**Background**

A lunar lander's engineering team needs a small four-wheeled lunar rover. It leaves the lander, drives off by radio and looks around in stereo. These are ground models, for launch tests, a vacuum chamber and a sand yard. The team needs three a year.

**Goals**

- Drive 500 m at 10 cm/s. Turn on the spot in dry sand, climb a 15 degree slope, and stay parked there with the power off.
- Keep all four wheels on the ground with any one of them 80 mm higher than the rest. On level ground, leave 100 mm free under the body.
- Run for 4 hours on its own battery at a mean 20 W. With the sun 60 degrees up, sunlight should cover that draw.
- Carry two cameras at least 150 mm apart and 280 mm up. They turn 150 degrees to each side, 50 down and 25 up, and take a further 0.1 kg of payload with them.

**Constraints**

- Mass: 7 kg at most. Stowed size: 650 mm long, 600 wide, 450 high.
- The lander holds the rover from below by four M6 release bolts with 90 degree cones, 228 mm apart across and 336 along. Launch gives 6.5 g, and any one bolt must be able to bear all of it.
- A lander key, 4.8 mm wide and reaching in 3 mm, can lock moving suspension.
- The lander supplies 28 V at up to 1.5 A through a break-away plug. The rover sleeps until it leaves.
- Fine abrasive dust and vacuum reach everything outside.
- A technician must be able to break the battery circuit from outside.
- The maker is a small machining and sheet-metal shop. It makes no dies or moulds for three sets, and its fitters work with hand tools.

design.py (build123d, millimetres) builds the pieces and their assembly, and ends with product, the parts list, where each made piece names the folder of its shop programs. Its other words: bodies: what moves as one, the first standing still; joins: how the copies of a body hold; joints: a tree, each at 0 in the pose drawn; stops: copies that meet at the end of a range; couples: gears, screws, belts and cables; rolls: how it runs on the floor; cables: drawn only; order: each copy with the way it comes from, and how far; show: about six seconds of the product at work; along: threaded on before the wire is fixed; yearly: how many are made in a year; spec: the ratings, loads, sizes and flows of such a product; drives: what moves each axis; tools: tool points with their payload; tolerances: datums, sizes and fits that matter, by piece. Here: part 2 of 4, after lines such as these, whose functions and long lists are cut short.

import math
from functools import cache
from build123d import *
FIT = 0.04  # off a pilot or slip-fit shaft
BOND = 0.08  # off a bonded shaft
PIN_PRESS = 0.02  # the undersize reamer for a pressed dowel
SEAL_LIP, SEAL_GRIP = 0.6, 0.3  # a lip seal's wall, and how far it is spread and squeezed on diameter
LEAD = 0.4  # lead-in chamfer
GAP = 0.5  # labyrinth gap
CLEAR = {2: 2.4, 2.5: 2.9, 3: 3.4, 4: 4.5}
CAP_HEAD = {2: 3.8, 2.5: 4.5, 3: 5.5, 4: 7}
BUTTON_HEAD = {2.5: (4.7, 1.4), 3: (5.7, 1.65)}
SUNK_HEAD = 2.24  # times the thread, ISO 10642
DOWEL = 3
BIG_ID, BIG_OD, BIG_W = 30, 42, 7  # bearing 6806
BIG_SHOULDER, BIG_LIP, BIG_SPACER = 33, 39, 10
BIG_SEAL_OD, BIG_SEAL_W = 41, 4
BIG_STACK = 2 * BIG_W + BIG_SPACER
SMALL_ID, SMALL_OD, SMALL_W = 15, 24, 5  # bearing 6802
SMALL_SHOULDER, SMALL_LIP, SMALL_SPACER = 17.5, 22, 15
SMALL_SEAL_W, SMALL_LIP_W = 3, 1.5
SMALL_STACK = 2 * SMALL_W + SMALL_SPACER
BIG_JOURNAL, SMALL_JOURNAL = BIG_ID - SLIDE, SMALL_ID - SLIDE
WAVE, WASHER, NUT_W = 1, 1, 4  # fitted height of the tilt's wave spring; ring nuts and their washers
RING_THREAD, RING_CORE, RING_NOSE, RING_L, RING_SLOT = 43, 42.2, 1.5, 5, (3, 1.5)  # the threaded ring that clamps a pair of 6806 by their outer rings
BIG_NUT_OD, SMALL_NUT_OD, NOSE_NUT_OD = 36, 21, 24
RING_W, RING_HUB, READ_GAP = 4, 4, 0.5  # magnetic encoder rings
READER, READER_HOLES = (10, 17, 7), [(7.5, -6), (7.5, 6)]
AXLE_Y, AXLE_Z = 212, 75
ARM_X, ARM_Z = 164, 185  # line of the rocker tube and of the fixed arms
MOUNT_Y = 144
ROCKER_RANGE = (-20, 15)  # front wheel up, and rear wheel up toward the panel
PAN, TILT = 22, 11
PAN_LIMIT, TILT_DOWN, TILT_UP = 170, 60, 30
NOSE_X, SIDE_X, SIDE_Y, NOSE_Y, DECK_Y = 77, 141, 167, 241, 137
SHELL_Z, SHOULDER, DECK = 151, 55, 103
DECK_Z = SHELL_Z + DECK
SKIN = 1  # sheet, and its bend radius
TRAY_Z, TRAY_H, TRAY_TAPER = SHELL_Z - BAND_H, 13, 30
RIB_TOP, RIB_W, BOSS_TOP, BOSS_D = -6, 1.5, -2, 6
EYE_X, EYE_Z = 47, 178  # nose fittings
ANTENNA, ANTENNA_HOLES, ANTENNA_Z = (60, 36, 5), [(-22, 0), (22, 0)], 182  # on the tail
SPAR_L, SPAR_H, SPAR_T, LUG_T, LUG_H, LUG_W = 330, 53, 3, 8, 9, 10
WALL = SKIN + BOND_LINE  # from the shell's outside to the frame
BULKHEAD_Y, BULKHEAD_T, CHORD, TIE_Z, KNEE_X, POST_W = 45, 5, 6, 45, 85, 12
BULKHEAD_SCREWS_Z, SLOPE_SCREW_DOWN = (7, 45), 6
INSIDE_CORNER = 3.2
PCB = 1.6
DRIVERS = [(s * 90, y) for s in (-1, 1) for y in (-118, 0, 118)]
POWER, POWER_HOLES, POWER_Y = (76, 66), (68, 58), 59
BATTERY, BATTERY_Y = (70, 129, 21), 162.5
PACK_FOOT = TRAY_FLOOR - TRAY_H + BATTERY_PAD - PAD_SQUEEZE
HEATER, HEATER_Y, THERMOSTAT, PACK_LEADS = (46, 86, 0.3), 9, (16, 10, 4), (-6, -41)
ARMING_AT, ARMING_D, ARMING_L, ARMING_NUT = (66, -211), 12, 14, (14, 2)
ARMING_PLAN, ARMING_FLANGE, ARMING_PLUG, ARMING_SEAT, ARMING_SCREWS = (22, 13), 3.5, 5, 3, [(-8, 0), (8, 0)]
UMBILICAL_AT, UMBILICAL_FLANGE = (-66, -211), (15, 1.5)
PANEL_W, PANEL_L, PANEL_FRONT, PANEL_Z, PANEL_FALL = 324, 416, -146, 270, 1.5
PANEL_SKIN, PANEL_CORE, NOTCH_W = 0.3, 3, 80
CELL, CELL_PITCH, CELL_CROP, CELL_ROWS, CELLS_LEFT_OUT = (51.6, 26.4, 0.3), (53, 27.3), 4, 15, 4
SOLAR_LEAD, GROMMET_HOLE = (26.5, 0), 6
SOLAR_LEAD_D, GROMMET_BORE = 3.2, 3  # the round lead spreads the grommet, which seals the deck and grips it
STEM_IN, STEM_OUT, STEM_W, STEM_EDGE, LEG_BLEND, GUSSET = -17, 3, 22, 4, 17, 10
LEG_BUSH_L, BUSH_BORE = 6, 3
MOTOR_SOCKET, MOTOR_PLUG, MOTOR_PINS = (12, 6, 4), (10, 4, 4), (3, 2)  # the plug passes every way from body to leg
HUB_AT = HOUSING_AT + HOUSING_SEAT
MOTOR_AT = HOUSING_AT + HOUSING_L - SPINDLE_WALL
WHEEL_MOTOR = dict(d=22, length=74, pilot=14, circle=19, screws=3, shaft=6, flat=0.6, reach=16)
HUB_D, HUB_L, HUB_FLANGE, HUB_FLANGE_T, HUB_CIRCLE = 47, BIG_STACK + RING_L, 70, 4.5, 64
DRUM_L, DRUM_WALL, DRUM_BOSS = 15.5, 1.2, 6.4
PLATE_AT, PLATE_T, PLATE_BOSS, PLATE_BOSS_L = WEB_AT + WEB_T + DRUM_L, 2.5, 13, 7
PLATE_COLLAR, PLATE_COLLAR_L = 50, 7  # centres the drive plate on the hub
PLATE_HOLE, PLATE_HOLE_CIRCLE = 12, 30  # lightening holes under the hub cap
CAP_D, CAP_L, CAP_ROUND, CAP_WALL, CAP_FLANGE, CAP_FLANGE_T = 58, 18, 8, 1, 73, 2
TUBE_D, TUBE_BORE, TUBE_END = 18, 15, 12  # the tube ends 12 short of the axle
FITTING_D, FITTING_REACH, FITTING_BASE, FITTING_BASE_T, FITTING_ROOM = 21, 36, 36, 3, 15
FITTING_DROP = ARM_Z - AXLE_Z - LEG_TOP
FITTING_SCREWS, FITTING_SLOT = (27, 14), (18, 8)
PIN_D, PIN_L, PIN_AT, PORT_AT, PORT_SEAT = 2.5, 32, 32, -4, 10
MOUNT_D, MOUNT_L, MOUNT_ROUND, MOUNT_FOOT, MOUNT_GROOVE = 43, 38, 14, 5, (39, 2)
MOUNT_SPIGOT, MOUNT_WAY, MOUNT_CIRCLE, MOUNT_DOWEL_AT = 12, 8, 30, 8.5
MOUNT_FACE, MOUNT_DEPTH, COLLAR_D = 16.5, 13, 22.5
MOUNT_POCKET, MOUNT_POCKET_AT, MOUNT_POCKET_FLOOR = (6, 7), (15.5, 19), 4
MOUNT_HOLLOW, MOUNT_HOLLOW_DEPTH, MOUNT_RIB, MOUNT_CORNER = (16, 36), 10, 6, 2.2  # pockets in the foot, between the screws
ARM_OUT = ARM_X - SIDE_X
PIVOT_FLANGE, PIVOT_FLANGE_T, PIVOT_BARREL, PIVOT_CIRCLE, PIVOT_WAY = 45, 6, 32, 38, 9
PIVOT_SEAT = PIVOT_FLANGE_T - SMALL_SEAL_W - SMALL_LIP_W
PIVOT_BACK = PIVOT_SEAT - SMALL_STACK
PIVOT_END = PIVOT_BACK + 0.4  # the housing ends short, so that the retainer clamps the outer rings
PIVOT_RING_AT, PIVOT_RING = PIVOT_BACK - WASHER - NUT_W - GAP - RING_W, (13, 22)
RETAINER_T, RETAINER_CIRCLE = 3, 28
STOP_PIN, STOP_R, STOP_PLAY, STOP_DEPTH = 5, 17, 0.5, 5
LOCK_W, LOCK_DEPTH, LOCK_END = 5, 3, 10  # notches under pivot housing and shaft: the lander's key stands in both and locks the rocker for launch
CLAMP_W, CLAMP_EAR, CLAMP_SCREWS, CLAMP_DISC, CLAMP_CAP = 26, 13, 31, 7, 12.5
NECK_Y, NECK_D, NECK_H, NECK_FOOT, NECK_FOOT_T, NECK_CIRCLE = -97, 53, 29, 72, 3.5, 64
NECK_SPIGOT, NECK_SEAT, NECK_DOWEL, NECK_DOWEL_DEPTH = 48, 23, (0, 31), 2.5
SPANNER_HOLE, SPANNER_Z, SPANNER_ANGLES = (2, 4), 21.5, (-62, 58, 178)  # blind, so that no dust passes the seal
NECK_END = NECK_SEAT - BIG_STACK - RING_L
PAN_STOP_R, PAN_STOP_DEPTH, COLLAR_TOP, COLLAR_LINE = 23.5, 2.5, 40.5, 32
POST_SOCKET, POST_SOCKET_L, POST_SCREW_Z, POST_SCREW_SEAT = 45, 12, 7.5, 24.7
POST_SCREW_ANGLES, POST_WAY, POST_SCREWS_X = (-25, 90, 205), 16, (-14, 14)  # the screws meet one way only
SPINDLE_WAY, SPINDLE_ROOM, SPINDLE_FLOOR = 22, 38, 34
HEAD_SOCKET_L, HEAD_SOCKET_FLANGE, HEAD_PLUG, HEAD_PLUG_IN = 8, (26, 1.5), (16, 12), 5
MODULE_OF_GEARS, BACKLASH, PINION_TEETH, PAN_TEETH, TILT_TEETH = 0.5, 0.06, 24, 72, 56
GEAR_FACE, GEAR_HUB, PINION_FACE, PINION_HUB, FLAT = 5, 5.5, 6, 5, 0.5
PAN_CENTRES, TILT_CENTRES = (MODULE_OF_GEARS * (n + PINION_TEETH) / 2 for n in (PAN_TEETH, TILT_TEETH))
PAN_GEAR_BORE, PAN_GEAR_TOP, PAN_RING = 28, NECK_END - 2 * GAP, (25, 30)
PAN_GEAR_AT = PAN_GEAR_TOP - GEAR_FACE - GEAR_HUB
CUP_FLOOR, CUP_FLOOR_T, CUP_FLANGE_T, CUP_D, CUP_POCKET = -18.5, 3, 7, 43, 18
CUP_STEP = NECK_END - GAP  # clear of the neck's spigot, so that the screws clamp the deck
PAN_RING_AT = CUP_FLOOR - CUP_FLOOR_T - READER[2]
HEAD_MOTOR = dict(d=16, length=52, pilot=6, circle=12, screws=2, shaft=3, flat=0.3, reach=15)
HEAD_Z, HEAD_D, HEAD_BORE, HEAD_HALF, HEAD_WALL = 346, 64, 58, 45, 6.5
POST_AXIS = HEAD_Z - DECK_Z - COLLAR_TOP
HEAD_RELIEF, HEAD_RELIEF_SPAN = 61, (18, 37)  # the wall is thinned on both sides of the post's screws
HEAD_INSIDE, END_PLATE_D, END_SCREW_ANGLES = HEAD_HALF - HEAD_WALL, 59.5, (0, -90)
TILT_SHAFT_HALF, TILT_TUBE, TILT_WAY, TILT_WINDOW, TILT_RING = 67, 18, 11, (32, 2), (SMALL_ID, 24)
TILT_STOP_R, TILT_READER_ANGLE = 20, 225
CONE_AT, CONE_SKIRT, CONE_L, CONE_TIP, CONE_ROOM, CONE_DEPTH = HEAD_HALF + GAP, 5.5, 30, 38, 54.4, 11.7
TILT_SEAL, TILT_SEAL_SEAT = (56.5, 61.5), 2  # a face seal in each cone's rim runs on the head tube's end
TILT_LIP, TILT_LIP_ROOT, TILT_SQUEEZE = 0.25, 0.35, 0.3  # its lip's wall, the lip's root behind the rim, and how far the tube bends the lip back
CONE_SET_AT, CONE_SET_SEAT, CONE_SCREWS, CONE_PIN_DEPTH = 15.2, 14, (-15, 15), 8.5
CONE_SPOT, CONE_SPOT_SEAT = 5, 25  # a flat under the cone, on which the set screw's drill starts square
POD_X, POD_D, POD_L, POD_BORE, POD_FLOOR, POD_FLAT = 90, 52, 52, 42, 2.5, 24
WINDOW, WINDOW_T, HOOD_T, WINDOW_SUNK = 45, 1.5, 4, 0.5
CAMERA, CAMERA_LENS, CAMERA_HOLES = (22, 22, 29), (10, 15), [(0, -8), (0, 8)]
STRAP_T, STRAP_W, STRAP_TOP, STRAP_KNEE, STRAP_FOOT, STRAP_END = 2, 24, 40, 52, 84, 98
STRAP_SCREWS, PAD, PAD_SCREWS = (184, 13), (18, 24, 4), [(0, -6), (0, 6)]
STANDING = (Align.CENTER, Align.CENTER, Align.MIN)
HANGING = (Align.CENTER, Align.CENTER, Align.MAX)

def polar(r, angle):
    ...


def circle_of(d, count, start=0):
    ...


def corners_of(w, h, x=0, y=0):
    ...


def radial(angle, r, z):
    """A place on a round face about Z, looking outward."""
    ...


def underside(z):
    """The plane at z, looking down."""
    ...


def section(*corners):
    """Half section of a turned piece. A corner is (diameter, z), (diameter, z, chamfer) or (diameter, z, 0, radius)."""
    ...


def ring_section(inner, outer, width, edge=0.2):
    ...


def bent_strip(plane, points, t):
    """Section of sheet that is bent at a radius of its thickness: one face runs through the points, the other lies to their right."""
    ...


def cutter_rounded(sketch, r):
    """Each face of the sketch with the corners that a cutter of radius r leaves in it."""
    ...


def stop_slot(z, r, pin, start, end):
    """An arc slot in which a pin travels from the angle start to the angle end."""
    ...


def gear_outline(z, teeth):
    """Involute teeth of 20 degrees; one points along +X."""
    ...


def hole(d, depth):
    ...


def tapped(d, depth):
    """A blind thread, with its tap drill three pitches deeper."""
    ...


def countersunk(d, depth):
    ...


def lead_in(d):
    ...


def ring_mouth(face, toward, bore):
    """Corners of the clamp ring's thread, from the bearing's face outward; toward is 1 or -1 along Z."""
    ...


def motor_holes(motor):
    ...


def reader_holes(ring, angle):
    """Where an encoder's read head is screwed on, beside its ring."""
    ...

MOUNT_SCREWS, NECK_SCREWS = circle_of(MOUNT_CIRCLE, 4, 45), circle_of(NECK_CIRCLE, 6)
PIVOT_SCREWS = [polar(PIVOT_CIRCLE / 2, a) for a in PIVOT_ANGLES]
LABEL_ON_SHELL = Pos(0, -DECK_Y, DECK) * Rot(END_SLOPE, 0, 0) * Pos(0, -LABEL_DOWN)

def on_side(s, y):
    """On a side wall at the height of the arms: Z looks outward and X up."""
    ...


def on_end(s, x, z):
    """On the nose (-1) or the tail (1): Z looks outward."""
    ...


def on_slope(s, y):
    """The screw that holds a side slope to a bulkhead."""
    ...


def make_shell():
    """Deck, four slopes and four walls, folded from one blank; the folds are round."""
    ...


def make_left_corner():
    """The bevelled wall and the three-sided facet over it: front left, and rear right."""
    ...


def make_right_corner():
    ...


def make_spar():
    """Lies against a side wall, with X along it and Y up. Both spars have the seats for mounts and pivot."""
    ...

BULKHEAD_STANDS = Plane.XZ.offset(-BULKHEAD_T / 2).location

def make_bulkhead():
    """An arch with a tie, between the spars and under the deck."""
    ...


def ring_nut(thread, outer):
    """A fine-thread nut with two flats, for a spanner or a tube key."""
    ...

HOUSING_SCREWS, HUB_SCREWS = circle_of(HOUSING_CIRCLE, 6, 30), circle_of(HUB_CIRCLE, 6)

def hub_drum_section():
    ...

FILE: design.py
def make_hub_drum():
    """Clamps the wheel to the hub; six bosses inside its thin wall carry the screws."""
    with BuildSketch() as room:
        Circle(HUB_FLANGE / 2 - DRUM_WALL)
        with Locations(*HUB_SCREWS):
            Circle(DRUM_BOSS / 2, mode=Mode.SUBTRACT)
    with BuildPart() as drum:
        revolve(hub_drum_section())
        extrude(cutter_rounded(room.sketch, INSIDE_CORNER)[0], DRUM_L, dir=(0, 0, 1), mode=Mode.SUBTRACT)
        with Locations(*[(x, y, DRUM_L) for x, y in HUB_SCREWS]):
            hole(CLEAR[3], DRUM_L)
    return drum.part


D_HOLE = WHEEL_MOTOR["shaft"] + 0.1
D_FLAT = D_HOLE / 2 - WHEEL_MOTOR["flat"]
CAP_BORE = CAP_D - 2 * CAP_WALL


def drive_plate_section():
    top = PLATE_T + PLATE_BOSS_L
    return section(
        (PLATE_COLLAR, -PLATE_COLLAR_L, 0.2), (PLATE_COLLAR, 0), (HUB_FLANGE, 0, 0.2), (HUB_FLANGE, PLATE_T, 0.2), (CAP_BORE - 0.1, PLATE_T), (CAP_BORE - 0.1, PLATE_T + 1, 0.3), (PLATE_BOSS, PLATE_T + 1),
        (PLATE_BOSS, top, LEAD), (2 * D_FLAT, top), (2 * D_FLAT, 1), (HUB_D, 1), (HUB_D, -PLATE_COLLAR_L, LEAD))


def make_drive_plate():
    """Takes the torque from the gearhead's flatted shaft; it seats on the drum alone."""
    with BuildPart() as plate:
        revolve(drive_plate_section())
        with BuildSketch():
            Circle(D_HOLE / 2)
            split(bisect_by=Plane.YZ.offset(D_FLAT), keep=Keep.BOTTOM)
        extrude(amount=PLATE_T + PLATE_BOSS_L, mode=Mode.SUBTRACT)
        with Locations(*[(x, y, PLATE_T) for x, y in HUB_SCREWS]):
            hole(CLEAR[3], PLATE_T)
        with Locations(*[(x, y, PLATE_T + 1) for x, y in circle_of(PLATE_HOLE_CIRCLE, len(HUB_SCREWS), 30)]):
            hole(PLATE_HOLE, PLATE_T + 1)
    return plate.part


def hub_cap_section():
    return section((CAP_BORE, 0, 0.3), (CAP_FLANGE, 0, 0.2), (CAP_FLANGE, CAP_FLANGE_T, 0.3), (CAP_D, CAP_FLANGE_T), (CAP_D, CAP_L, 0, CAP_ROUND), (0, CAP_L), (0, CAP_L - CAP_WALL), (CAP_BORE, CAP_L - CAP_WALL, 0, CAP_ROUND - CAP_WALL))


def make_hub_cap():
    with BuildPart() as cap:
        revolve(hub_cap_section())
        with Locations(*[(x, y, CAP_FLANGE_T) for x, y in HUB_SCREWS]):
            hole(CLEAR[3], CAP_FLANGE_T)
    return cap.part


# ---- Arms, mounts and rocker
def make_end_fitting():
    """Joins a tube, which comes from +Y, to the top of a leg."""
    with BuildPart() as fitting:
        with BuildSketch(Plane.XZ):
            Circle(FITTING_D / 2)
            Rectangle(FITTING_D, FITTING_DROP, align=(Align.CENTER, Align.MAX))
            with Locations((0, FITTING_BASE_T / 2 - FITTING_DROP)):
                Rectangle(FITTING_BASE, FITTING_BASE_T)
        extrude(amount=STEM_W / 2, both=True)
        with Locations(Plane.ZX.offset(FITTING_REACH)):
            Cylinder(FITTING_D / 2 - 0.2, FITTING_REACH - STEM_W / 2, align=HANGING)
            hole(TUBE_D, FITTING_REACH - TUBE_END + GAP)
            lead_in(TUBE_D)
            hole(FITTING_ROOM, FITTING_REACH + STEM_W / 2 - 3)
        with BuildSketch(Plane.XY.offset(-FITTING_DROP)):
            SlotOverall(*FITTING_SLOT)
        extrude(amount=FITTING_DROP - 4, mode=Mode.SUBTRACT)
        with Locations((0, 0, FITTING_BASE_T - FITTING_DROP)):
            with Locations(*corners_of(*FITTING_SCREWS)):
                hole(CLEAR[3], FITTING_BASE_T)
            with GridLocations(FITTING_SCREWS[0], 0, 2, 1):
                hole(DOWEL, FITTING_BASE_T)
        with Locations((0, PIN_AT, FITTING_D)):
            hole(PIN_D - PIN_PRESS, 2 * FITTING_D)
        with Locations((0, PORT_AT, FITTING_D)):
            hole(5, FITTING_D - PORT_SEAT)
            hole(2.5, FITTING_D)
    return fitting.part


def mount_section():
    neck, wide = MOUNT_GROOVE
    spigot = -WALL - SPAR_T
    return section(
        (MOUNT_SPIGOT - FIT, spigot, LEAD), (MOUNT_SPIGOT - FIT, 0), (MOUNT_D, 0, 0.3), (MOUNT_D, MOUNT_FOOT), (neck, MOUNT_FOOT), (neck, MOUNT_FOOT + wide), (MOUNT_D, MOUNT_FOOT + wide),
        (MOUNT_D, MOUNT_L, 0, MOUNT_ROUND), (0, MOUNT_L), (0, ARM_OUT), (MOUNT_WAY, ARM_OUT), (MOUNT_WAY, spigot, LEAD))


def mount_hollows():
    """Three pockets between the ribs that take the screws; the dowel stands in the fourth quarter."""
    with BuildSketch() as ring:
        Circle(MOUNT_HOLLOW[1] / 2)
        Circle(MOUNT_HOLLOW[0] / 2, mode=Mode.SUBTRACT)
        for angle in (45, -45):
            Rectangle(MOUNT_D, MOUNT_RIB, rotation=angle, mode=Mode.SUBTRACT)
    return cutter_rounded(Sketch(ring.faces().sort_by(Axis.Y)[1:]), MOUNT_CORNER)


def make_mount():
    """The dome on the right wall. Z points outward, and the arm leaves along +Y. One dowel clocks the arm in it, and it on the spar."""
    with BuildPart() as mount:
        revolve(mount_section())
        extrude(mount_hollows(), MOUNT_HOLLOW_DEPTH, dir=(0, 0, 1), mode=Mode.SUBTRACT)
        with Locations(radial(90, MOUNT_D, ARM_OUT)):
            hole(COLLAR_D + 0.5, MOUNT_D - MOUNT_FACE)
            hole(TUBE_D, MOUNT_D + MOUNT_DEPTH)
        with Locations(radial(90, MOUNT_FACE, ARM_OUT)):
            lead_in(TUBE_D)
        with BuildSketch(Plane.XZ.offset(-MOUNT_POCKET_FLOOR)):
            with Locations(*[(s * MOUNT_POCKET_AT[0], MOUNT_POCKET_AT[1]) for s in (-1, 1)]):
                RectangleRounded(*MOUNT_POCKET, 2.1)
        extrude(amount=-MOUNT_D, mode=Mode.SUBTRACT)
        with Locations(underside(0)):
            with Locations(*MOUNT_SCREWS):
                tapped(3, 7)
            with Locations((0, MOUNT_DOWEL_AT)):
                hole(DOWEL - PIN_PRESS, ARM_OUT)
    return mount.part


ARM_ROOT, ARM_TIP = 1 - MOUNT_DEPTH, AXLE_Y - MOUNT_Y - TUBE_END


def arm_section():
    d, collar = TUBE_D - BOND, AXLE_Y - MOUNT_Y - FITTING_REACH
    return section((d, ARM_ROOT, LEAD), (d, MOUNT_FACE), (COLLAR_D, MOUNT_FACE, LEAD), (COLLAR_D, collar, 0.8), (d, collar), (d, ARM_TIP, LEAD), (TUBE_BORE, ARM_TIP, LEAD), (TUBE_BORE, ARM_ROOT, LEAD))


def make_arm():
    """The short fixed arm; z = 0 lies in the middle of its mount, and +X faces the body."""
    with BuildPart() as arm:
        revolve(arm_section())
        with Locations(radial(0, TUBE_D, 0)):
            hole(MOUNT_WAY, TUBE_D)
        with Locations(radial(0, TUBE_D, -MOUNT_DOWEL_AT)):
            hole(DOWEL, TUBE_D)
        with Locations(radial(90, TUBE_D, AXLE_Y - MOUNT_Y - PIN_AT)):
            hole(PIN_D, 2 * TUBE_D)
    return arm.part


ROCKER_HALF = AXLE_Y - TUBE_END


def rocker_tube_section():
    seat, d = AXLE_Y - FITTING_REACH - 1, TUBE_D - BOND
    return section((d, -ROCKER_HALF, LEAD), (d, -seat), (TUBE_D, -seat), (TUBE_D, seat), (d, seat), (d, ROCKER_HALF, LEAD), (TUBE_BORE, ROCKER_HALF, LEAD), (TUBE_BORE, -ROCKER_HALF, LEAD))


def make_rocker_tube():
    """+X faces the body."""
    with BuildPart() as tube:
        revolve(rocker_tube_section())
        with Locations(radial(0, TUBE_D, 0)):
            hole(PIVOT_WAY, TUBE_D)
        with Locations(radial(180, TUBE_D, 0)):
            hole(DOWEL, TUBE_D)
        with Locations(*[radial(90, TUBE_D, s * (AXLE_Y - PIN_AT)) for s in (-1, 1)]):
            hole(PIN_D, 2 * TUBE_D)
    return tube.part


RETAINER_SCREWS = circle_of(RETAINER_CIRCLE, 3)


def pivot_housing_section():
    seal = PIVOT_FLANGE_T - SMALL_SEAL_W
    return section(
        (PIVOT_BARREL - FIT, PIVOT_END, LEAD), (PIVOT_BARREL - FIT, 0), (PIVOT_FLANGE, 0, 0.2), (PIVOT_FLANGE, PIVOT_FLANGE_T, 0.2), (SMALL_OD, PIVOT_FLANGE_T, 0.3), (SMALL_OD, seal),
        (SMALL_LIP, seal), (SMALL_LIP, PIVOT_SEAT), (SMALL_OD, PIVOT_SEAT), (SMALL_OD, PIVOT_END, 0.3))


def make_pivot_housing():
    """z = 0 lies on the left wall; X points up and Y to the nose."""
    with BuildPart() as housing:
        revolve(pivot_housing_section())
        extrude(stop_slot(PIVOT_FLANGE_T, STOP_R, STOP_PIN, 90 + ROCKER_RANGE[0], 90 + ROCKER_RANGE[1]), STOP_DEPTH, dir=(0, 0, -1), mode=Mode.SUBTRACT)
        with Locations(*[(x, y, PIVOT_FLANGE_T) for x, y in PIVOT_SCREWS]):
            countersunk(2.5, PIVOT_FLANGE_T)
        with Locations(underside(PIVOT_END)):
            with Locations(*RETAINER_SCREWS):
                tapped(2, 5.5)
        with Locations((-PIVOT_FLANGE / 2, 0)):
            Box(2 * LOCK_DEPTH, LOCK_W, PIVOT_FLANGE_T, align=STANDING, mode=Mode.SUBTRACT)
    return housing.part


def clamp_outline(z):
    """The lozenge of the rocker's clamp, with an ear over and under the tube."""
    with BuildSketch(Plane.XY.offset(z)) as sketch:
        waist, ear = TUBE_D / 2 + 2, CLAMP_SCREWS / 2
        quarter = [(ear + CLAMP_EAR / 2, CLAMP_EAR / 2 - 2), (waist, CLAMP_W / 2)]
        half = quarter + [(-x, y) for x, y in quarter[::-1]]
        Polygon(*half, *[(-x, -y) for x, y in half], align=None)
        fillet(sketch.vertices(), 4)
    return sketch.sketch


def pivot_shaft_section():
    disc, step, end = PIVOT_FLANGE_T + GAP, PIVOT_RING_AT + RING_W, PIVOT_RING_AT - RING_HUB
    return section(
        (PIVOT_RING[0] - FIT, end, 0.3), (PIVOT_RING[0] - FIT, step), (SMALL_JOURNAL, step, 0.6), (SMALL_JOURNAL, PIVOT_SEAT), (SMALL_SHOULDER, PIVOT_SEAT, 0.3), (SMALL_SHOULDER, disc),
        (PIVOT_FLANGE, disc, 0.2), (PIVOT_FLANGE, ARM_OUT - GAP), (PIVOT_WAY, ARM_OUT - GAP), (PIVOT_WAY, end, LEAD))


def make_pivot_shaft():
    """A hollow shaft whose head is the inner half of the rocker's clamp."""
    top = PIVOT_FLANGE_T + GAP + CLAMP_DISC
    with BuildPart() as shaft:
        revolve(pivot_shaft_section())
        with BuildSketch(Plane.XY.offset(top)):
            Circle(PIVOT_FLANGE)
            add(clamp_outline(0), mode=Mode.SUBTRACT)
        extrude(amount=ARM_OUT, mode=Mode.SUBTRACT)
        with Locations(radial(90, PIVOT_FLANGE, ARM_OUT)):
            hole(TUBE_D, 2 * PIVOT_FLANGE)
        with Locations(*[(s * CLAMP_SCREWS / 2, 0, ARM_OUT - GAP) for s in (-1, 1)]):
            tapped(4, 9)
        with Locations((0, STOP_R, top)):
            hole(STOP_PIN - PIN_PRESS, CLAMP_DISC)
        with BuildSketch(Plane(radial(180, PIVOT_FLANGE / 2, 0))):
            SlotCenterPoint((PIVOT_FLANGE_T, 0), (LOCK_END, 0), LOCK_W)
        extrude(amount=-LOCK_DEPTH, mode=Mode.SUBTRACT)
    return shaft.part


CAP_SCREW_SEAT = 8.5


def make_pivot_cap():
    """The outer half of the clamp; z = 0 is the tube's axis."""
    with BuildPart() as cap:
        extrude(clamp_outline(GAP), CLAMP_CAP - GAP)
        chamfer(cap.edges().group_by(Axis.Z)[-1], 1.5)
        with Locations(radial(90, CLAMP_W, 0)):
            hole(TUBE_D, 2 * CLAMP_W)
        with Locations((0, 0, CLAMP_CAP)):
            hole(DOWEL - PIN_PRESS, CLAMP_CAP)
            with GridLocations(CLAMP_SCREWS, 0, 2, 1):
                hole(CLEAR[4], CLAMP_CAP)
                hole(7.5, CLAMP_CAP - CAP_SCREW_SEAT)
    return cap.part


def retainer_outline():
    with BuildSketch() as plan:
        Circle(PIVOT_BARREL / 2 + 1)
        RectangleRounded(PIVOT_RING[1] / 2 + READER[0] + 2, READER[1] + 2, 2, align=(Align.MAX, Align.CENTER))
        Circle(SMALL_LIP / 2, mode=Mode.SUBTRACT)
    return plan.sketch


def make_pivot_retainer():
    """Clamps the pivot's outer rings, and carries the encoder's read head."""
    with BuildPart() as retainer:
        extrude(retainer_outline(), RETAINER_T)
        with Locations((0, 0, RETAINER_T)):
            with Locations(*RETAINER_SCREWS):
                hole(CLEAR[2], RETAINER_T)
            with Locations(*reader_holes(PIVOT_RING, 180)):
                hole(2, RETAINER_T)
    return retainer.part


def pivot_spacer_section():
    return ring_section(SMALL_LIP - 1, SMALL_OD - 0.1, SMALL_SPACER)


def make_pivot_spacer():
    with BuildPart() as spacer:
        revolve(pivot_spacer_section())
    return spacer.part


def pivot_inner_spacer_section():
    return ring_section(SMALL_ID + 0.1, SMALL_SHOULDER, SMALL_SPACER)


def make_pivot_inner_spacer():
    with BuildPart() as spacer:
        revolve(pivot_inner_spacer_section())
    return spacer.part


def make_pivot_nut():
    return ring_nut(SMALL_ID, SMALL_NUT_OD)


# ---- Neck: z = 0 lies on the deck
def neck_section(mouth=RING_THREAD):
    seal = NECK_H - BIG_SEAL_W
    return section(
        (NECK_SPIGOT - FIT, NECK_END, LEAD), (NECK_SPIGOT - FIT, 0), (NECK_FOOT, 0, 0.2), (NECK_FOOT, NECK_FOOT_T, 0.5), (NECK_D, NECK_FOOT_T), (NECK_D, NECK_H, 0.2),
        (BIG_SEAL_OD, NECK_H, 0.3), (BIG_SEAL_OD, seal), (BIG_LIP, seal), (BIG_LIP, NECK_SEAT), (BIG_OD, NECK_SEAT), *ring_mouth(NECK_SEAT - BIG_STACK, -1, mouth))


def make_neck():
    """The groove in its top face ends the pan."""
    with BuildPart() as neck:
        revolve(neck_section())
        extrude(stop_slot(NECK_H, PAN_STOP_R, DOWEL, 90 - PAN_LIMIT, 90 + PAN_LIMIT), PAN_STOP_DEPTH, dir=(0, 0, -1), mode=Mode.SUBTRACT)
        with Locations(*[(x, y, NECK_FOOT_T) for x, y in NECK_SCREWS]):
            hole(CLEAR[3], NECK_FOOT_T)
        with Locations(Pos(NECK_DOWEL) * underside(0).location):
            hole(DOWEL + 0.1, NECK_DOWEL_DEPTH)
        with Locations(*[radial(a, NECK_D / 2, SPANNER_Z) for a in SPANNER_ANGLES]):
            hole(*SPANNER_HOLE)
    return neck.part


PAN_PIN = Pos(0, PAN_STOP_R, NECK_H + GAP) * Rot(180, 0, 0)


def pan_spindle_section():
    collar, top, end, foot = NECK_H + GAP, COLLAR_TOP + POST_SOCKET_L - GAP, PAN_RING[0] - FIT, PAN_RING_AT - RING_HUB
    return section(
        (end, foot, 0.3), (end, PAN_GEAR_AT), (PAN_GEAR_BORE - FIT, PAN_GEAR_AT, LEAD), (PAN_GEAR_BORE - FIT, PAN_GEAR_TOP), (BIG_JOURNAL, PAN_GEAR_TOP, 0.6), (BIG_JOURNAL, NECK_SEAT),
        (BIG_SHOULDER, NECK_SEAT, LEAD), (BIG_SHOULDER, collar), (NECK_D - 0.8, collar), (NECK_D - 0.8, COLLAR_LINE), (NECK_D, COLLAR_LINE), (NECK_D, COLLAR_TOP, 0.3),
        (POST_SOCKET - FIT, COLLAR_TOP), (POST_SOCKET - FIT, top, LEAD), (SPINDLE_ROOM, top, 0.3), (SPINDLE_ROOM, SPINDLE_FLOOR), (SPINDLE_WAY, SPINDLE_FLOOR, 1), (SPINDLE_WAY, foot, 0.3))


def make_pan_spindle():
    """Hollow, for the head's cables, with the stop pin under its collar."""
    with BuildPart() as spindle:
        revolve(pan_spindle_section())
        with Locations(PAN_PIN):
            hole(DOWEL - PIN_PRESS, 6)
        with Locations((PAN_GEAR_BORE / 2 - FLAT, 0, PAN_GEAR_AT)):
            Box(2, 10, GEAR_HUB, align=(Align.MIN, Align.CENTER, Align.MIN), mode=Mode.SUBTRACT)
        with Locations(*[radial(a, POST_SOCKET / 2, COLLAR_TOP + POST_SCREW_Z) for a in POST_SCREW_ANGLES]):
            hole(2.5, 5)
    return spindle.part


PAN_PINION_SET_Z = CUP_FLOOR + 0.5 + PINION_HUB / 2


def make_pan_cup():
    """Under the deck: the neck's nut plate, gear case and motor seat; it drops off over the encoder ring."""
    with BuildSketch(Plane.XY.offset(-SKIN)) as lobes:
        with Locations((PAN_CENTRES / 2, 0)):
            SlotCenterToCenter(PAN_CENTRES, CUP_POCKET + 3)
        RectangleRounded(PAN_RING[1] / 2 + READER[0] + 2, READER[1] + 2, 3, align=(Align.MAX, Align.CENTER))
        Circle(CUP_D / 2)
        fillet(lobes.vertices().filter_by(lambda v: abs(math.hypot(v.X, v.Y) - CUP_D / 2) < 0.01), 5.5)
    with BuildPart() as cup:
        extrude(lobes.sketch, CUP_FLOOR - CUP_FLOOR_T + SKIN)
        with Locations((0, 0, -SKIN)):
            Cylinder(NECK_FOOT / 2, CUP_FLANGE_T, align=HANGING)
            hole(NECK_SPIGOT, -SKIN - CUP_STEP)
            lead_in(NECK_SPIGOT)
            hole(BIG_LIP, -SKIN - CUP_FLOOR)
            hole(PAN_RING[1] + 2, -CUP_FLOOR + CUP_FLOOR_T)
            with Locations((PAN_CENTRES, 0)):
                hole(CUP_POCKET, -SKIN - CUP_FLOOR)
            with Locations(*PAN_CUP_SCREWS):
                hole(3, CUP_FLANGE_T)
            with Locations(Rot(0, 0, -CUP_TURN) * Pos(NECK_DOWEL)):
                hole(DOWEL - PIN_PRESS, CUP_FLANGE_T)
        with Locations((PAN_CENTRES, 0, CUP_FLOOR)):
            hole(HEAD_MOTOR["pilot"], CUP_FLOOR_T)
            with Locations(*motor_holes(HEAD_MOTOR)):
                countersunk(2, CUP_FLOOR_T)
        with Locations(radial(0, NECK_FOOT / 2, PAN_PINION_SET_Z)):
            hole(4, CUP_POCKET / 2)
        with Locations(underside(CUP_FLOOR - CUP_FLOOR_T)):
            with Locations(*reader_holes(PAN_RING, 180)):
                tapped(2, 4)
    return cup.part


CUP_TURN = 30  # the motor hangs between two of the neck's screws
PAN_CUP_SCREWS = circle_of(NECK_CIRCLE, 6, -CUP_TURN)
GEARS = {  # teeth, bore, hub diameter, hub length, face width, set screw
    "pan": (PAN_TEETH, PAN_GEAR_BORE, 34.5, GEAR_HUB, GEAR_FACE, 3),
    "tilt": (TILT_TEETH, SMALL_ID, 22, GEAR_HUB, GEAR_FACE, 3),
    "pinion": (PINION_TEETH, HEAD_MOTOR["shaft"], 9.5, PINION_HUB, PINION_FACE, 2),
}


def gear_blank_section(kind):
    teeth, bore, hub, hub_l, face, _ = GEARS[kind]
    tip = MODULE_OF_GEARS * (teeth + 2)
    return section((hub, 0, 0.2), (hub, hub_l), (tip, hub_l), (tip, hub_l + face), (bore, hub_l + face, 0.3), (bore, 0, 0.3))


def spur_gear(kind):
    teeth, bore, hub, hub_l, face, screw = GEARS[kind]
    with BuildPart() as gear:
        extrude(gear_outline(hub_l, teeth), face, dir=(0, 0, 1))
        revolve(section((hub, 0, 0.2), (hub, hub_l), (0, hub_l), (0, 0)))
        revolve(section((0, 0), (bore + 0.6, 0), (bore, 0.3), (bore, hub_l + face - 0.3), (bore + 0.6, hub_l + face), (0, hub_l + face)), mode=Mode.SUBTRACT)
        with Locations(radial(0, hub / 2, hub_l / 2)):
            hole(screw, hub / 2)
    return gear.part


def make_pan_gear():
    return spur_gear("pan")


def make_tilt_gear():
    return spur_gear("tilt")


def make_pinion():
    return spur_gear("pinion")


def head_post_section():
    top = POST_AXIS - math.sqrt(HEAD_D ** 2 - NECK_D ** 2) / 2 + 0.5
    return section((NECK_D, 0, 0.3), (NECK_D, top), (POST_WAY, top), (POST_WAY, POST_SOCKET_L, LEAD), (POST_SOCKET, POST_SOCKET_L), (POST_SOCKET, 0, LEAD))


def make_head_post():
    """The stem of the T: a socket for the spindle below, a saddle for the head tube above."""
    with BuildPart() as post:
        revolve(head_post_section())
        with Locations(radial(0, NECK_D, POST_AXIS)):
            hole(HEAD_D, 2 * NECK_D)
        with Locations(*[underside(POST_SOCKET_L).location * Pos(x, 0) for x in POST_SCREWS_X]):
            hole(CLEAR[3], POST_AXIS)
        with Locations(*[radial(a, NECK_D, POST_SCREW_Z) for a in POST_SCREW_ANGLES]):
            hole(5, NECK_D - POST_SCREW_SEAT)
            hole(CLEAR[2.5], NECK_D)
    return post.part


# ---- Head: Z runs along the tilt axis to the left, X points back and Y up
TILT_LEAD = polar(TILT_RING[1] / 2 + READ_GAP + READER[0] / 2, TILT_READER_ANGLE)
END_SCREW_Z = HEAD_HALF - HEAD_WALL / 2 - 0.25


def head_tube_section():
    seat, (near, far), ramp = -HEAD_INSIDE - SMALL_W, HEAD_RELIEF_SPAN, (HEAD_RELIEF - HEAD_BORE) / 2
    reliefs = [corner for start, end in ((far, near), (-near, -far)) for corner in ((HEAD_BORE, start), (HEAD_RELIEF, start - ramp), (HEAD_RELIEF, end), (HEAD_BORE, end))]
    return section(
        (HEAD_D, -HEAD_HALF, 0.3), (HEAD_D, HEAD_HALF, 0.3), (END_PLATE_D, HEAD_HALF, 0.3), (END_PLATE_D, HEAD_INSIDE), (HEAD_BORE, HEAD_INSIDE), *reliefs, (HEAD_BORE, -HEAD_INSIDE),
        (SMALL_OD, -HEAD_INSIDE, 0.3), (SMALL_OD, seat), (SMALL_LIP - 2, seat), (SMALL_LIP - 2, -HEAD_HALF))


def make_head_tube():
    with BuildPart() as tube:
        revolve(head_tube_section())
        extrude(stop_slot(-HEAD_HALF, TILT_STOP_R, STOP_PIN, 90 - TILT_UP, 90 + TILT_DOWN), 4, dir=(0, 0, 1), mode=Mode.SUBTRACT)
        with Locations(underside(-HEAD_HALF)):
            with Locations(*[(p.X, -p.Y) for p in reader_holes(TILT_RING, TILT_READER_ANGLE)]):
                hole(2, HEAD_WALL)
            with Locations((TILT_LEAD[0], -TILT_LEAD[1])):
                hole(4, HEAD_WALL)
        with Locations(radial(-90, HEAD_D / 2, 0)):
            hole(POST_WAY, HEAD_D / 4)
            with Locations(*[(x, 0) for x in POST_SCREWS_X]):
                hole(3, HEAD_D / 4)
        with Locations(*[radial(a, HEAD_D / 2, END_SCREW_Z) for a in END_SCREW_ANGLES]):
            countersunk(2, 4)
    return tube.part


TILT_MOTOR_ANGLE = 45


def end_plate_section():
    return section((END_PLATE_D - FIT, 0, LEAD), (END_PLATE_D - FIT, HEAD_WALL, 0.2), (SMALL_LIP - 2, HEAD_WALL), (SMALL_LIP - 2, SMALL_W), (SMALL_OD, SMALL_W), (SMALL_OD, 0, 0.3))


TILT_MOTOR_SEAT = Rot(0, 0, TILT_MOTOR_ANGLE) * Pos(TILT_CENTRES, 0)


def make_end_plate():
    """Closes the head tube, with a bearing and the tilt motor."""
    with BuildPart() as plate:
        revolve(end_plate_section())
        with Locations(Pos(0, 0, HEAD_WALL) * TILT_MOTOR_SEAT):
            hole(HEAD_MOTOR["pilot"], HEAD_WALL)
            with Locations(*motor_holes(HEAD_MOTOR)):
                countersunk(2, HEAD_WALL)
        with Locations(*[(*polar(TILT_CENTRES + 1, a), HEAD_WALL) for a in (115, 160, 205, 315)]):
            hole(11, HEAD_WALL)
        with Locations(*[radial(a, END_PLATE_D / 2, END_SCREW_Z - HEAD_INSIDE) for a in END_SCREW_ANGLES]):
            tapped(2, 5)
    return plate.part


def tilt_shaft_section():
    end, d = TILT_SHAFT_HALF, SMALL_ID - FIT
    return section(
        (d, -end, LEAD), (d, -HEAD_HALF - GAP), (SMALL_JOURNAL, -HEAD_HALF), (SMALL_JOURNAL, -HEAD_INSIDE), (TILT_TUBE, -HEAD_INSIDE, 0.3), (TILT_TUBE, HEAD_INSIDE - WAVE, 0.3), (SMALL_JOURNAL, HEAD_INSIDE - WAVE),
        (SMALL_JOURNAL, HEAD_HALF), (d, HEAD_HALF + GAP), (d, end, LEAD), (TILT_WAY, end, LEAD), (TILT_WAY, -end, LEAD))


def make_tilt_shaft():
    """Hollow, with a window for the camera cables and flats for the set screws."""
    with BuildPart() as shaft:
        revolve(tilt_shaft_section())
        with Locations((0, -TILT_WINDOW[1], 0)):
            Box(SMALL_OD, SMALL_OD, TILT_WINDOW[0], align=(Align.CENTER, Align.MAX, Align.CENTER), mode=Mode.SUBTRACT)
        with Locations(*[(0, FLAT - SMALL_ID / 2, z) for z in (-CONE_AT - CONE_SET_AT, CONE_AT + CONE_SET_AT, CONE_AT + GEAR_HUB / 2)]):
            Box(SMALL_ID, 2, 5, align=(Align.CENTER, Align.MAX, Align.CENTER), mode=Mode.SUBTRACT)
    return shaft.part

def pod_cone_section():
    return section(
        (HEAD_D, 0, 0.3), (HEAD_D, CONE_SKIRT), (CONE_TIP, CONE_L), (SMALL_ID, CONE_L), (SMALL_ID, CONE_DEPTH, LEAD), (CONE_ROOM, CONE_DEPTH),
        (TILT_SEAL[0], TILT_SEAL_SEAT), (TILT_SEAL[1], TILT_SEAL_SEAT), (TILT_SEAL[1], 0, 0.3))


def make_pod_cone():
    """Carries a pod in its saddle, and covers the gears or the encoder."""
    with BuildPart() as cone:
        revolve(pod_cone_section())
        with Locations(radial(0, HEAD_D, POD_X - CONE_AT)):
            hole(POD_D, 2 * HEAD_D)
        with Locations(underside(CONE_DEPTH)):
            with Locations(*[(x, 0) for x in CONE_SCREWS]):
                countersunk(2.5, CONE_L)
            with Locations((0, -TILT_STOP_R)):
                hole(STOP_PIN - PIN_PRESS, CONE_PIN_DEPTH + 0.5)
        with BuildSketch(Plane(radial(-90, CONE_SPOT_SEAT, CONE_SET_AT))):
            SlotCenterPoint((CONE_SPOT / 2, 0), (0, 0), CONE_SPOT)
        extrude(amount=HEAD_D, mode=Mode.SUBTRACT)
        with Locations(radial(-90, HEAD_D, CONE_SET_AT)):
            hole(4, HEAD_D - CONE_SET_SEAT)
            hole(3, HEAD_D)
    return cone.part


HOOD_AT = POD_L / 2 - WINDOW_SUNK - WINDOW_T - HOOD_T


def pod_section():
    back, front = -POD_L / 2, POD_L / 2
    return section((0, back), (POD_D, back, 0, 2), (POD_D, front, 0.5), (WINDOW, front, 0.3), (WINDOW, HOOD_AT), (POD_BORE, HOOD_AT), (POD_BORE, back + POD_FLOOR), (0, back + POD_FLOOR))


def make_left_pod():
    """Z is the line of sight and Y points up; the tilt shaft comes in from -X."""
    with BuildPart() as pod:
        revolve(pod_section())
        with Locations((0, POD_FLAT, 0)):
            Box(POD_D, POD_D, STRAP_W + 0.4, align=(Align.CENTER, Align.MIN, Align.CENTER), mode=Mode.SUBTRACT)
        with Locations(radial(180, POD_D / 2, 0)):
            hole(SMALL_ID, POD_D / 4)
            with Locations(*[(x, 0) for x in CONE_SCREWS]):
                hole(2.5, POD_D / 4)
        with Locations(*[Pos(STRAP_SCREWS[0] / 2 - POD_X, POD_FLAT, s * STRAP_SCREWS[1] / 2) * Rot(-90, 0, 0) for s in (-1, 1)]):
            hole(2, POD_D / 4)
        with Locations(underside(-POD_L / 2)):
            with Locations(*CAMERA_HOLES):
                countersunk(2, POD_FLOOR)
    return pod.part


def make_right_pod():
    with BuildPart() as pod:
        add(make_left_pod())
        mirror(about=Plane.YZ, mode=Mode.REPLACE)
    return pod.part


def lens_hood_section():
    eye = CAMERA_LENS[0] + 0.5
    return section((eye, 0), (WINDOW - BOND, 0, 0.3), (WINDOW - BOND, HOOD_T), (WINDOW - 5, HOOD_T), (eye, 0.8))


def make_lens_hood():
    with BuildPart() as hood:
        revolve(lens_hood_section())
    return hood.part


STRAP_HALF = [(STRAP_KNEE, STRAP_TOP), (STRAP_FOOT, POD_FLAT + STRAP_T), (STRAP_END, POD_FLAT + STRAP_T)]
STRAP_PROFILE = [(-x, z) for x, z in STRAP_HALF[::-1]] + STRAP_HALF


def make_bridge_strap():
    """Ties the two pods together. Its feet are screwed on."""
    with BuildPart() as strap:
        extrude(bent_strip(Plane.XZ, STRAP_PROFILE, STRAP_T), STRAP_W / 2, both=True)
        with Locations(*[(x, y, POD_FLAT + STRAP_T) for x, y in corners_of(*STRAP_SCREWS)]):
            countersunk(2, STRAP_T)
        with Locations(*[(x, y, STRAP_TOP) for x, y in PAD_SCREWS]):
            hole(CLEAR[2], STRAP_T)
    return strap.part


def make_strap_pad():
    with BuildPart() as pad:
        Box(*PAD, align=HANGING)
        with Locations(*PAD_SCREWS):
            hole(2, PAD[2])
    return pad.part


# ---- Bought parts
def key_socket(d, z, depth):
    with BuildSketch(Plane.XY.offset(z - depth)) as sketch:
        RegularPolygon(0.4 * d, 6, major_radius=False)
    extrude(sketch.sketch, depth, mode=Mode.SUBTRACT)


@cache
def cap_screw(d, length):
    with BuildPart() as screw:
        revolve(section((0, -length), (d, -length, 0.12 * d), (d, 0), (CAP_HEAD[d], 0), (CAP_HEAD[d], d, 0.1 * d), (0, d)))
        key_socket(d, d, 0.55 * d)
    return screw.part


@cache
def sunk_screw(d, length):
    with BuildPart() as screw:
        revolve(section((0, -length), (d, -length, 0.1 * d), (d, (1 - SUNK_HEAD) * d / 2), (SUNK_HEAD * d, 0), (0, 0)))
        key_socket(0.8 * d, 0, 0.45 * d)
    return screw.part


@cache
def button_screw(d, length):
    head, high = BUTTON_HEAD[d]
    with BuildPart() as screw:
        revolve(section((0, -length), (d, -length, 0.12 * d), (d, 0), (head, 0), (head, high, 0, 0.85 * high), (0, high)))
        key_socket(0.8 * d, high, 0.7 * high)
    return screw.part


@cache
def set_screw(d, length):
    with BuildPart() as screw:
        revolve(section((0, -length), (d, -length, 0.12 * d), (d, 0), (0, 0)))
        key_socket(0.6 * d, 0, 0.4 * length)
    return screw.part


@cache
def dowel(d, length):
    with BuildPart() as pin:
        revolve(section((0, 0), (d, 0, 0.1 * d), (d, length, 0.1 * d), (0, length)))
    return pin.part


@cache
def plain_ring(inner, outer, width, edge=0.3):
    with BuildPart() as ring:
        revolve(ring_section(inner, outer, width, edge))
    return ring.part


def lip_seal(shaft, bore, width):
    """A U-cup with its heel at z = 0, as it is before fitting."""
    lip, rim = shaft - SEAL_GRIP, bore + SEAL_GRIP
    with BuildPart() as seal:
        revolve(section((lip, 0, 0.3), (rim, 0, 0.3), (rim, width), (rim - 2 * SEAL_LIP, width), (rim - 2 * SEAL_LIP, SEAL_LIP), (lip + 2 * SEAL_LIP, SEAL_LIP), (lip + 2 * SEAL_LIP, width), (lip, width, 0.3)))
    return seal.part


def face_seal():
    """A U that opens outward, toward the dust, as it is before fitting; z = 0 is the cone's rim."""
    (inner, outer), back, lip = TILT_SEAL, TILT_SEAL_SEAT, -GAP - TILT_SQUEEZE
    web = inner + 2 * SEAL_LIP
    with BuildPart() as seal:
        revolve(section(
            (inner, back), (outer + SEAL_GRIP, back, 0.3), (outer + SEAL_GRIP, back - SEAL_LIP), (web, back - SEAL_LIP), (web, TILT_LIP_ROOT + TILT_LIP),
            (outer - SEAL_GRIP, lip + TILT_LIP), (outer - SEAL_GRIP, lip), (web, TILT_LIP_ROOT), (inner, TILT_LIP_ROOT)))
    return seal.part


def encoder_ring(bore, outer):
    """The magnet track stands on a hub with a set screw, so that the ring comes off for service."""
    with BuildPart() as ring:
        revolve(ring_section(bore, outer, RING_HUB + RING_W, 0.3))
        with Locations(radial(0, outer / 2, RING_HUB / 2)):
            hole(2, outer / 2)
    return ring.part


def heat_set_insert():
    with BuildPart() as insert:
        revolve(section((3, -4), (4, -4), (4, 0), (3, 0)))
    return insert.part


def gearmotor_case(motor):
    """Its face lies at z = 0, and its shaft points along +Z."""
    with BuildPart() as case:
        Cylinder(motor["d"] / 2, motor["length"], align=HANGING)
        Cylinder(motor["pilot"] / 2 - 0.02, 2, align=STANDING)
        with Locations((0, 0, 2)):
            hole(motor["shaft"] + 0.1, 8)
        with Locations(*motor_holes(motor)):
            hole(2, 4.5)
    return case.part


def gearmotor_shaft(motor):
    with BuildPart() as shaft:
        revolve(section((0, -5.9), (motor["shaft"], -5.9), (motor["shaft"], motor["reach"], 0.3), (0, motor["reach"])))
        with Locations((motor["shaft"] / 2 - motor["flat"], 0, 3)):
            Box(2, motor["shaft"], motor["reach"], align=(Align.MIN, Align.CENTER, Align.MIN), mode=Mode.SUBTRACT)
    return shaft.part


def read_head():
    with BuildPart() as head:
        Box(*READER, align=(Align.MIN, Align.CENTER, Align.MIN))
        with Locations(*[(x, y, READER[2]) for x, y in READER_HOLES]):
            hole(CLEAR[2], READER[2])
    return head.part


def camera():
    with BuildPart() as body:
        Box(*CAMERA, align=STANDING)
        Cylinder(CAMERA_LENS[0] / 2, CAMERA[2] + CAMERA_LENS[1] + 2, align=STANDING)
        fillet(body.edges().sort_by(Axis.Z)[-1], 1.5)
        with Locations(underside(0)):
            with Locations(*CAMERA_HOLES):
                hole(2, 5)
    return body.part


def solar_cells():
    """Six columns of cells with cropped corners: ten strings of eight, and two reference cells."""
    w, l = CELL[0] / 2, CELL[1] / 2
    with BuildPart() as cells:
        with BuildSketch():
            for column in range(6):
                x, first = (column - 2.5) * CELL_PITCH[0], CELLS_LEFT_OUT * (column in (2, 3))
                rows = [PANEL_L / 2 + (k - (CELL_ROWS - 1) / 2) * CELL_PITCH[1] for k in range(first, CELL_ROWS)]
                with Locations(*[(x, y) for y in rows]):
                    Polygon((CELL_CROP - w, -l), (w - CELL_CROP, -l), (w, CELL_CROP - l), (w, l), (-w, l), (-w, CELL_CROP - l), align=None)
                with Locations((x, (rows[0] + rows[-1]) / 2)):
                    Rectangle(CELL[0] - 4 * CELL_CROP, rows[-1] - rows[0])
            with Locations((0, rows[-1])):
                Rectangle(5 * CELL_PITCH[0], CELL_CROP)
        extrude(amount=CELL[2])
    return cells.part


def boxed_module(size, holes, can):
    """A bought board with its parts under a can."""
    with BuildPart() as module:
        Box(*size[:2], PCB, align=STANDING)
        Box(*can, size[2], align=STANDING)
        with Locations(*[(x, y, PCB) for x, y in holes]):
            hole(2.7, PCB)
    return module.part


def battery_pack():
    with BuildPart() as pack:
        Box(*BATTERY, align=STANDING)
        fillet(pack.edges().filter_by(Axis.X), 6)
    return pack.part


def pack_heater():
    with BuildPart() as heater:
        Box(*HEATER, align=STANDING)
        Box(*THERMOSTAT, align=STANDING)
    return heater.part


def motor_socket():
    """Its foot lies on the motor's back, at z = 0."""
    with BuildPart() as socket:
        Box(*MOTOR_SOCKET, align=HANGING)
        with Locations(underside(-MOTOR_SOCKET[2])):
            hole(MOTOR_PINS[0], MOTOR_PINS[1] + GAP)
    return socket.part


def motor_plug():
    with BuildPart() as plug:
        Box(*MOTOR_PLUG, align=HANGING)
        Cylinder(MOTOR_PINS[0] / 2, MOTOR_PINS[1], align=STANDING)
    return plug.part


def head_socket():
    (flange, t), d, floor = HEAD_SOCKET_FLANGE, SPINDLE_WAY - BOND, HEAD_SOCKET_FLANGE[1] - HEAD_PLUG_IN
    with BuildPart() as socket:
        revolve(section((0, -HEAD_SOCKET_L), (d, -HEAD_SOCKET_L, LEAD), (d, 0), (flange, 0), (flange, t), (HEAD_PLUG[0], t, LEAD), (HEAD_PLUG[0], floor), (0, floor)))
    return socket.part


def patch_antenna():
    with BuildPart() as patch:
        with BuildSketch():
            RectangleRounded(*ANTENNA[:2], 4)
        extrude(amount=ANTENNA[2])
        with Locations(underside(0)):
            with Locations(*ANTENNA_HOLES):
                hole(2.5, ANTENNA[2] - 0.6)
    return patch.part


def arming_socket():
    with BuildPart() as socket:
        Box(*ARMING_PLAN, ARMING_FLANGE, align=HANGING)
        fillet(socket.edges().filter_by(Axis.Z), 1.5)
        revolve(section((0, 0), (ARMING_D, 0), (ARMING_D, ARMING_L, LEAD), (0, ARMING_L)))
        with Locations(underside(-ARMING_FLANGE)):
            hole(8, 9)
            with Locations(*ARMING_SCREWS):
                hole(2, ARMING_FLANGE)
    return socket.part


def umbilical_socket():
    """With its shutter closed, as it is once the lander's plug has gone."""
    flange, t = UMBILICAL_FLANGE
    with BuildPart() as socket:
        revolve(section((9, -t), (flange, -t, 0.3), (flange, 0), (ARMING_D, 0), (ARMING_D, ARMING_L, LEAD), (0, ARMING_L), (0, 0), (9, 0)))
    return socket.part


def arming_nut():
    with BuildPart() as nut:
        with BuildSketch():
            RegularPolygon(ARMING_NUT[0] / 2, 6, major_radius=False)
            Circle(ARMING_D / 2, mode=Mode.SUBTRACT)
        extrude(amount=ARMING_NUT[1])
    return nut.part


def arming_plug():
    with BuildPart() as plug:
        Box(*ARMING_PLAN, ARMING_PLUG, align=HANGING)
        fillet(plug.edges().filter_by(Axis.Z), 1.5)
        Cylinder(4, 8, align=STANDING)
        with Locations(underside(-ARMING_PLUG)):
            with Locations(*ARMING_SCREWS):
                hole(CLEAR[2], ARMING_PLUG)
                hole(4.2, ARMING_PLUG - ARMING_SEAT)
    return plug.part


def grommet():
    with BuildPart() as ring:
        revolve(section((GROMMET_BORE, 1.5), (8, 1.5), (8, 0), (GROMMET_HOLE, 0), (GROMMET_HOLE, -SKIN), (8, -SKIN), (8, -SKIN - 1.5), (GROMMET_BORE, -SKIN - 1.5)))
    return ring.part


def shaft_grommet():
    """Its flange lies on the tilt shaft's end, at z = 0."""
    with BuildPart() as ring:
        revolve(section((BUSH_BORE, -5), (TILT_WAY + SEAL_GRIP, -5, 0.5), (TILT_WAY + SEAL_GRIP, 0), (SMALL_ID - GAP, 0), (SMALL_ID - GAP, 2, 0.5), (BUSH_BORE, 2)))
    return ring.part


# ---- Where things stand
ORIGIN = Location()
FLIP = Rot(180, 0, 0)
SHELL_AT, TRAY_AT = Pos(0, 0, SHELL_Z), Pos(0, 0, TRAY_Z)
HALF_TURNS = [ORIGIN, Rot(0, 0, 180)]
SPARS = [SHELL_AT * turn * Plane((WALL - SIDE_X, 0, 0), x_dir=(0, 1, 0), z_dir=(1, 0, 0)).location for turn in HALF_TURNS]
SLOPES = [SHELL_AT * on_slope(s, y) for s in (-1, 1) for y in (-BULKHEAD_Y, BULKHEAD_Y)]
EYES = [SHELL_AT * on_end(-1, x, EYE_Z) for x in (-EYE_X, EYE_X)]
TAIL = SHELL_AT * on_end(1, 0, ANTENNA_Z)
LABEL_AT = SHELL_AT * LABEL_ON_SHELL
PANEL_AT = Pos(0, PANEL_FRONT, PANEL_Z) * Rot(-PANEL_FALL, 0, 0)
BOARDS_Z = TRAY_Z + BOSS_TOP
DRIVERS_AT = [Pos(x, y, BOARDS_Z) * HALF_TURNS[x < 0] for x, y in DRIVERS]
POWER_AT = Pos(0, POWER_Y, BOARDS_Z)
PACK_AT = Pos(0, BATTERY_Y, TRAY_Z + PACK_FOOT)
BELLY_Z = TRAY_Z - TRAY_H
ARMING, UMBILICAL = Pos(*ARMING_AT, BELLY_Z), Pos(*UMBILICAL_AT, BELLY_Z)
END_BARS = [SHELL_AT * Pos(0, SKIN - NOSE_Y), SHELL_AT * Pos(0, NOSE_Y - SKIN, LUG_H) * FLIP]

WHEELS = {"front right": (-1, -1), "rear right": (-1, 1), "front left": (1, -1), "rear left": (1, 1)}
AXLES = [Plane((s * ARM_X, e * AXLE_Y, AXLE_Z), x_dir=(0, 0, 1), z_dir=(s, 0, 0)).location for s, e in WHEELS.values()]
FITTINGS = [Pos(s * ARM_X, e * AXLE_Y, ARM_Z) * HALF_TURNS[e > 0] for s, e in WHEELS.values()]
MOUNTS = [SHELL_AT * on_side(-1, e * MOUNT_Y) * HALF_TURNS[e < 0] for e in (-1, 1)]
ARMS = [Plane((-ARM_X, e * MOUNT_Y, ARM_Z), x_dir=(1, 0, 0), z_dir=(0, e, 0)).location for e in (-1, 1)]
PIVOT = SHELL_AT * on_side(1, 0)
ROCKER_AT = Plane((ARM_X, 0, ARM_Z), x_dir=(-1, 0, 0), z_dir=(0, 1, 0)).location
PIVOT_BEARINGS = [PIVOT * Pos(0, 0, PIVOT_SEAT - z) for z in (SMALL_W, SMALL_STACK)]
PIVOT_READER = PIVOT * Pos(0, 0, PIVOT_BACK - RETAINER_T) * Rot(0, 180, 0) * Pos(PIVOT_RING[1] / 2 + READ_GAP, 0)


def meshed(gear_angle, teeth, toward):
    """The small turn, from the line of centres, that sets a pinion's teeth between its gear's."""
    return (180 + 180 / PINION_TEETH - (gear_angle - toward) * teeth / PINION_TEETH) % (360 / PINION_TEETH)


NECK = Pos(0, NECK_Y, DECK_Z)
CUP = NECK * Rot(0, 0, CUP_TURN)
PANNED = NECK * Rot(0, 0, PAN)
PAN_MOTOR = CUP * Pos(PAN_CENTRES, 0, CUP_FLOOR - CUP_FLOOR_T)
PAN_SHAFT = PAN_MOTOR * Rot(0, 0, meshed(PAN, PAN_TEETH, CUP_TURN))
PAN_PINION = PAN_SHAFT * Pos(0, 0, CUP_FLOOR_T + GAP)
PAN_READER = CUP * Pos(0, 0, CUP_FLOOR - CUP_FLOOR_T) * Rot(0, 180, 0) * Pos(PAN_RING[1] / 2 + READ_GAP, 0)
POST = PANNED * Pos(0, 0, COLLAR_TOP)
HEAD = POST * Pos(0, 0, POST_AXIS) * Plane.YZ.location
TILTED = HEAD * Rot(0, 0, -TILT)
TILT_MOTOR = HEAD * Pos(0, 0, HEAD_INSIDE) * TILT_MOTOR_SEAT
TILT_SHAFT = TILT_MOTOR * Rot(0, 0, meshed(-90 - TILT, TILT_TEETH, TILT_MOTOR_ANGLE))
TILT_PINION = TILT_SHAFT * Pos(0, 0, HEAD_WALL + GAP)
TILT_GEAR = TILTED * Pos(0, 0, CONE_AT) * Rot(0, 0, -90)
TILT_READER = HEAD * Pos(0, 0, -HEAD_HALF) * Rot(0, 0, TILT_READER_ANGLE) * FLIP * Pos(TILT_RING[1] / 2 + READ_GAP, 0)
TILT_BEARINGS = [HEAD * Pos(0, 0, z) for z in (-HEAD_INSIDE - SMALL_W, HEAD_INSIDE)]
CONES = [TILTED * Rot(0, turn, 0) * Pos(0, 0, CONE_AT) for turn in (0, 180)]
PODS = [TILTED * Plane((0, 0, s * POD_X), x_dir=(0, 0, 1), z_dir=(-1, 0, 0)).location for s in (1, -1)]
STRAP = TILTED * Plane.YZ.location.inverse()
READERS = [PIVOT_READER, PAN_READER, TILT_READER]
RINGS = {  # each with its set screw along X
    "Rocker": (PIVOT_RING, PIVOT * Pos(0, 0, PIVOT_RING_AT - RING_HUB) * Rot(0, 0, 135)),
    "Pan": (PAN_RING, PANNED * Pos(0, 0, PAN_RING_AT - RING_HUB) * Rot(0, 0, -90)),
    "Tilt": (TILT_RING, TILTED * Pos(0, 0, -HEAD_HALF - READER[2] - RING_HUB) * Rot(0, 0, 45)),
}
MOTOR_BACK = MOTOR_AT - WHEEL_MOTOR["length"]
HEAD_SOCKET = PANNED * Pos(0, 0, SPINDLE_FLOOR)
HEAD_PLUG_AT = HEAD_SOCKET * Pos(0, 0, HEAD_SOCKET_FLANGE[1] - HEAD_PLUG_IN)

if __name__ == "__main__":
    def each(frames, piece, *offsets):
        """Copies of a piece in each frame, at each offset."""
        return [frame * offset * piece for frame in frames for offset in offsets or [ORIGIN]]

    def at(z, spots=((0, 0),), turn=ORIGIN):
        return [Pos(x, y, z) * turn for x, y, *_ in spots]

    def set_in(kind, length):
        """A gear's set screw, down on the flat."""
        _, bore, _, hub_l, *_ = GEARS[kind]
        return radial(0, bore / 2 - (HEAD_MOTOR["flat"] if kind == "pinion" else FLAT) + length, hub_l / 2)

    big_inner, big_outer = plain_ring(BIG_ID, 35.7, BIG_W), plain_ring(36.3, BIG_OD, BIG_W)
    small_inner, small_outer = plain_ring(SMALL_ID, 17.9, SMALL_W), plain_ring(18.4, SMALL_OD, SMALL_W)
    big_seal = lip_seal(BIG_SHOULDER, BIG_SEAL_OD, BIG_SEAL_W)
    cartridges = [axle * Pos(0, 0, HUB_AT) for axle in AXLES] + [NECK * Pos(0, 0, NECK_SEAT) * FLIP]
    panel_top = PANEL_CORE + 2 * PANEL_SKIN
    assembly = Compound(children=[
        SHELL_AT * make_shell(),  # Shell-1
        *each([SHELL_AT], make_left_corner(), *HALF_TURNS),  # Left corner
        *each([SHELL_AT], make_right_corner(), *HALF_TURNS),  # Right corner
        *each(SPARS, make_spar()),  # Spar
        *each([SHELL_AT * Pos(0, y) for y in (-BULKHEAD_Y, BULKHEAD_Y)], make_bulkhead(), BULKHEAD_STANDS),  # Bulkhead
        *each(SPARS, sunk_screw(2.5, 8), *at(0, [(y, z) for y in (-BULKHEAD_Y, BULKHEAD_Y) for z in BULKHEAD_SCREWS_Z], FLIP)),  # Frame screw
        *each(SLOPES, button_screw(2.5, 6)),  # Slope screw
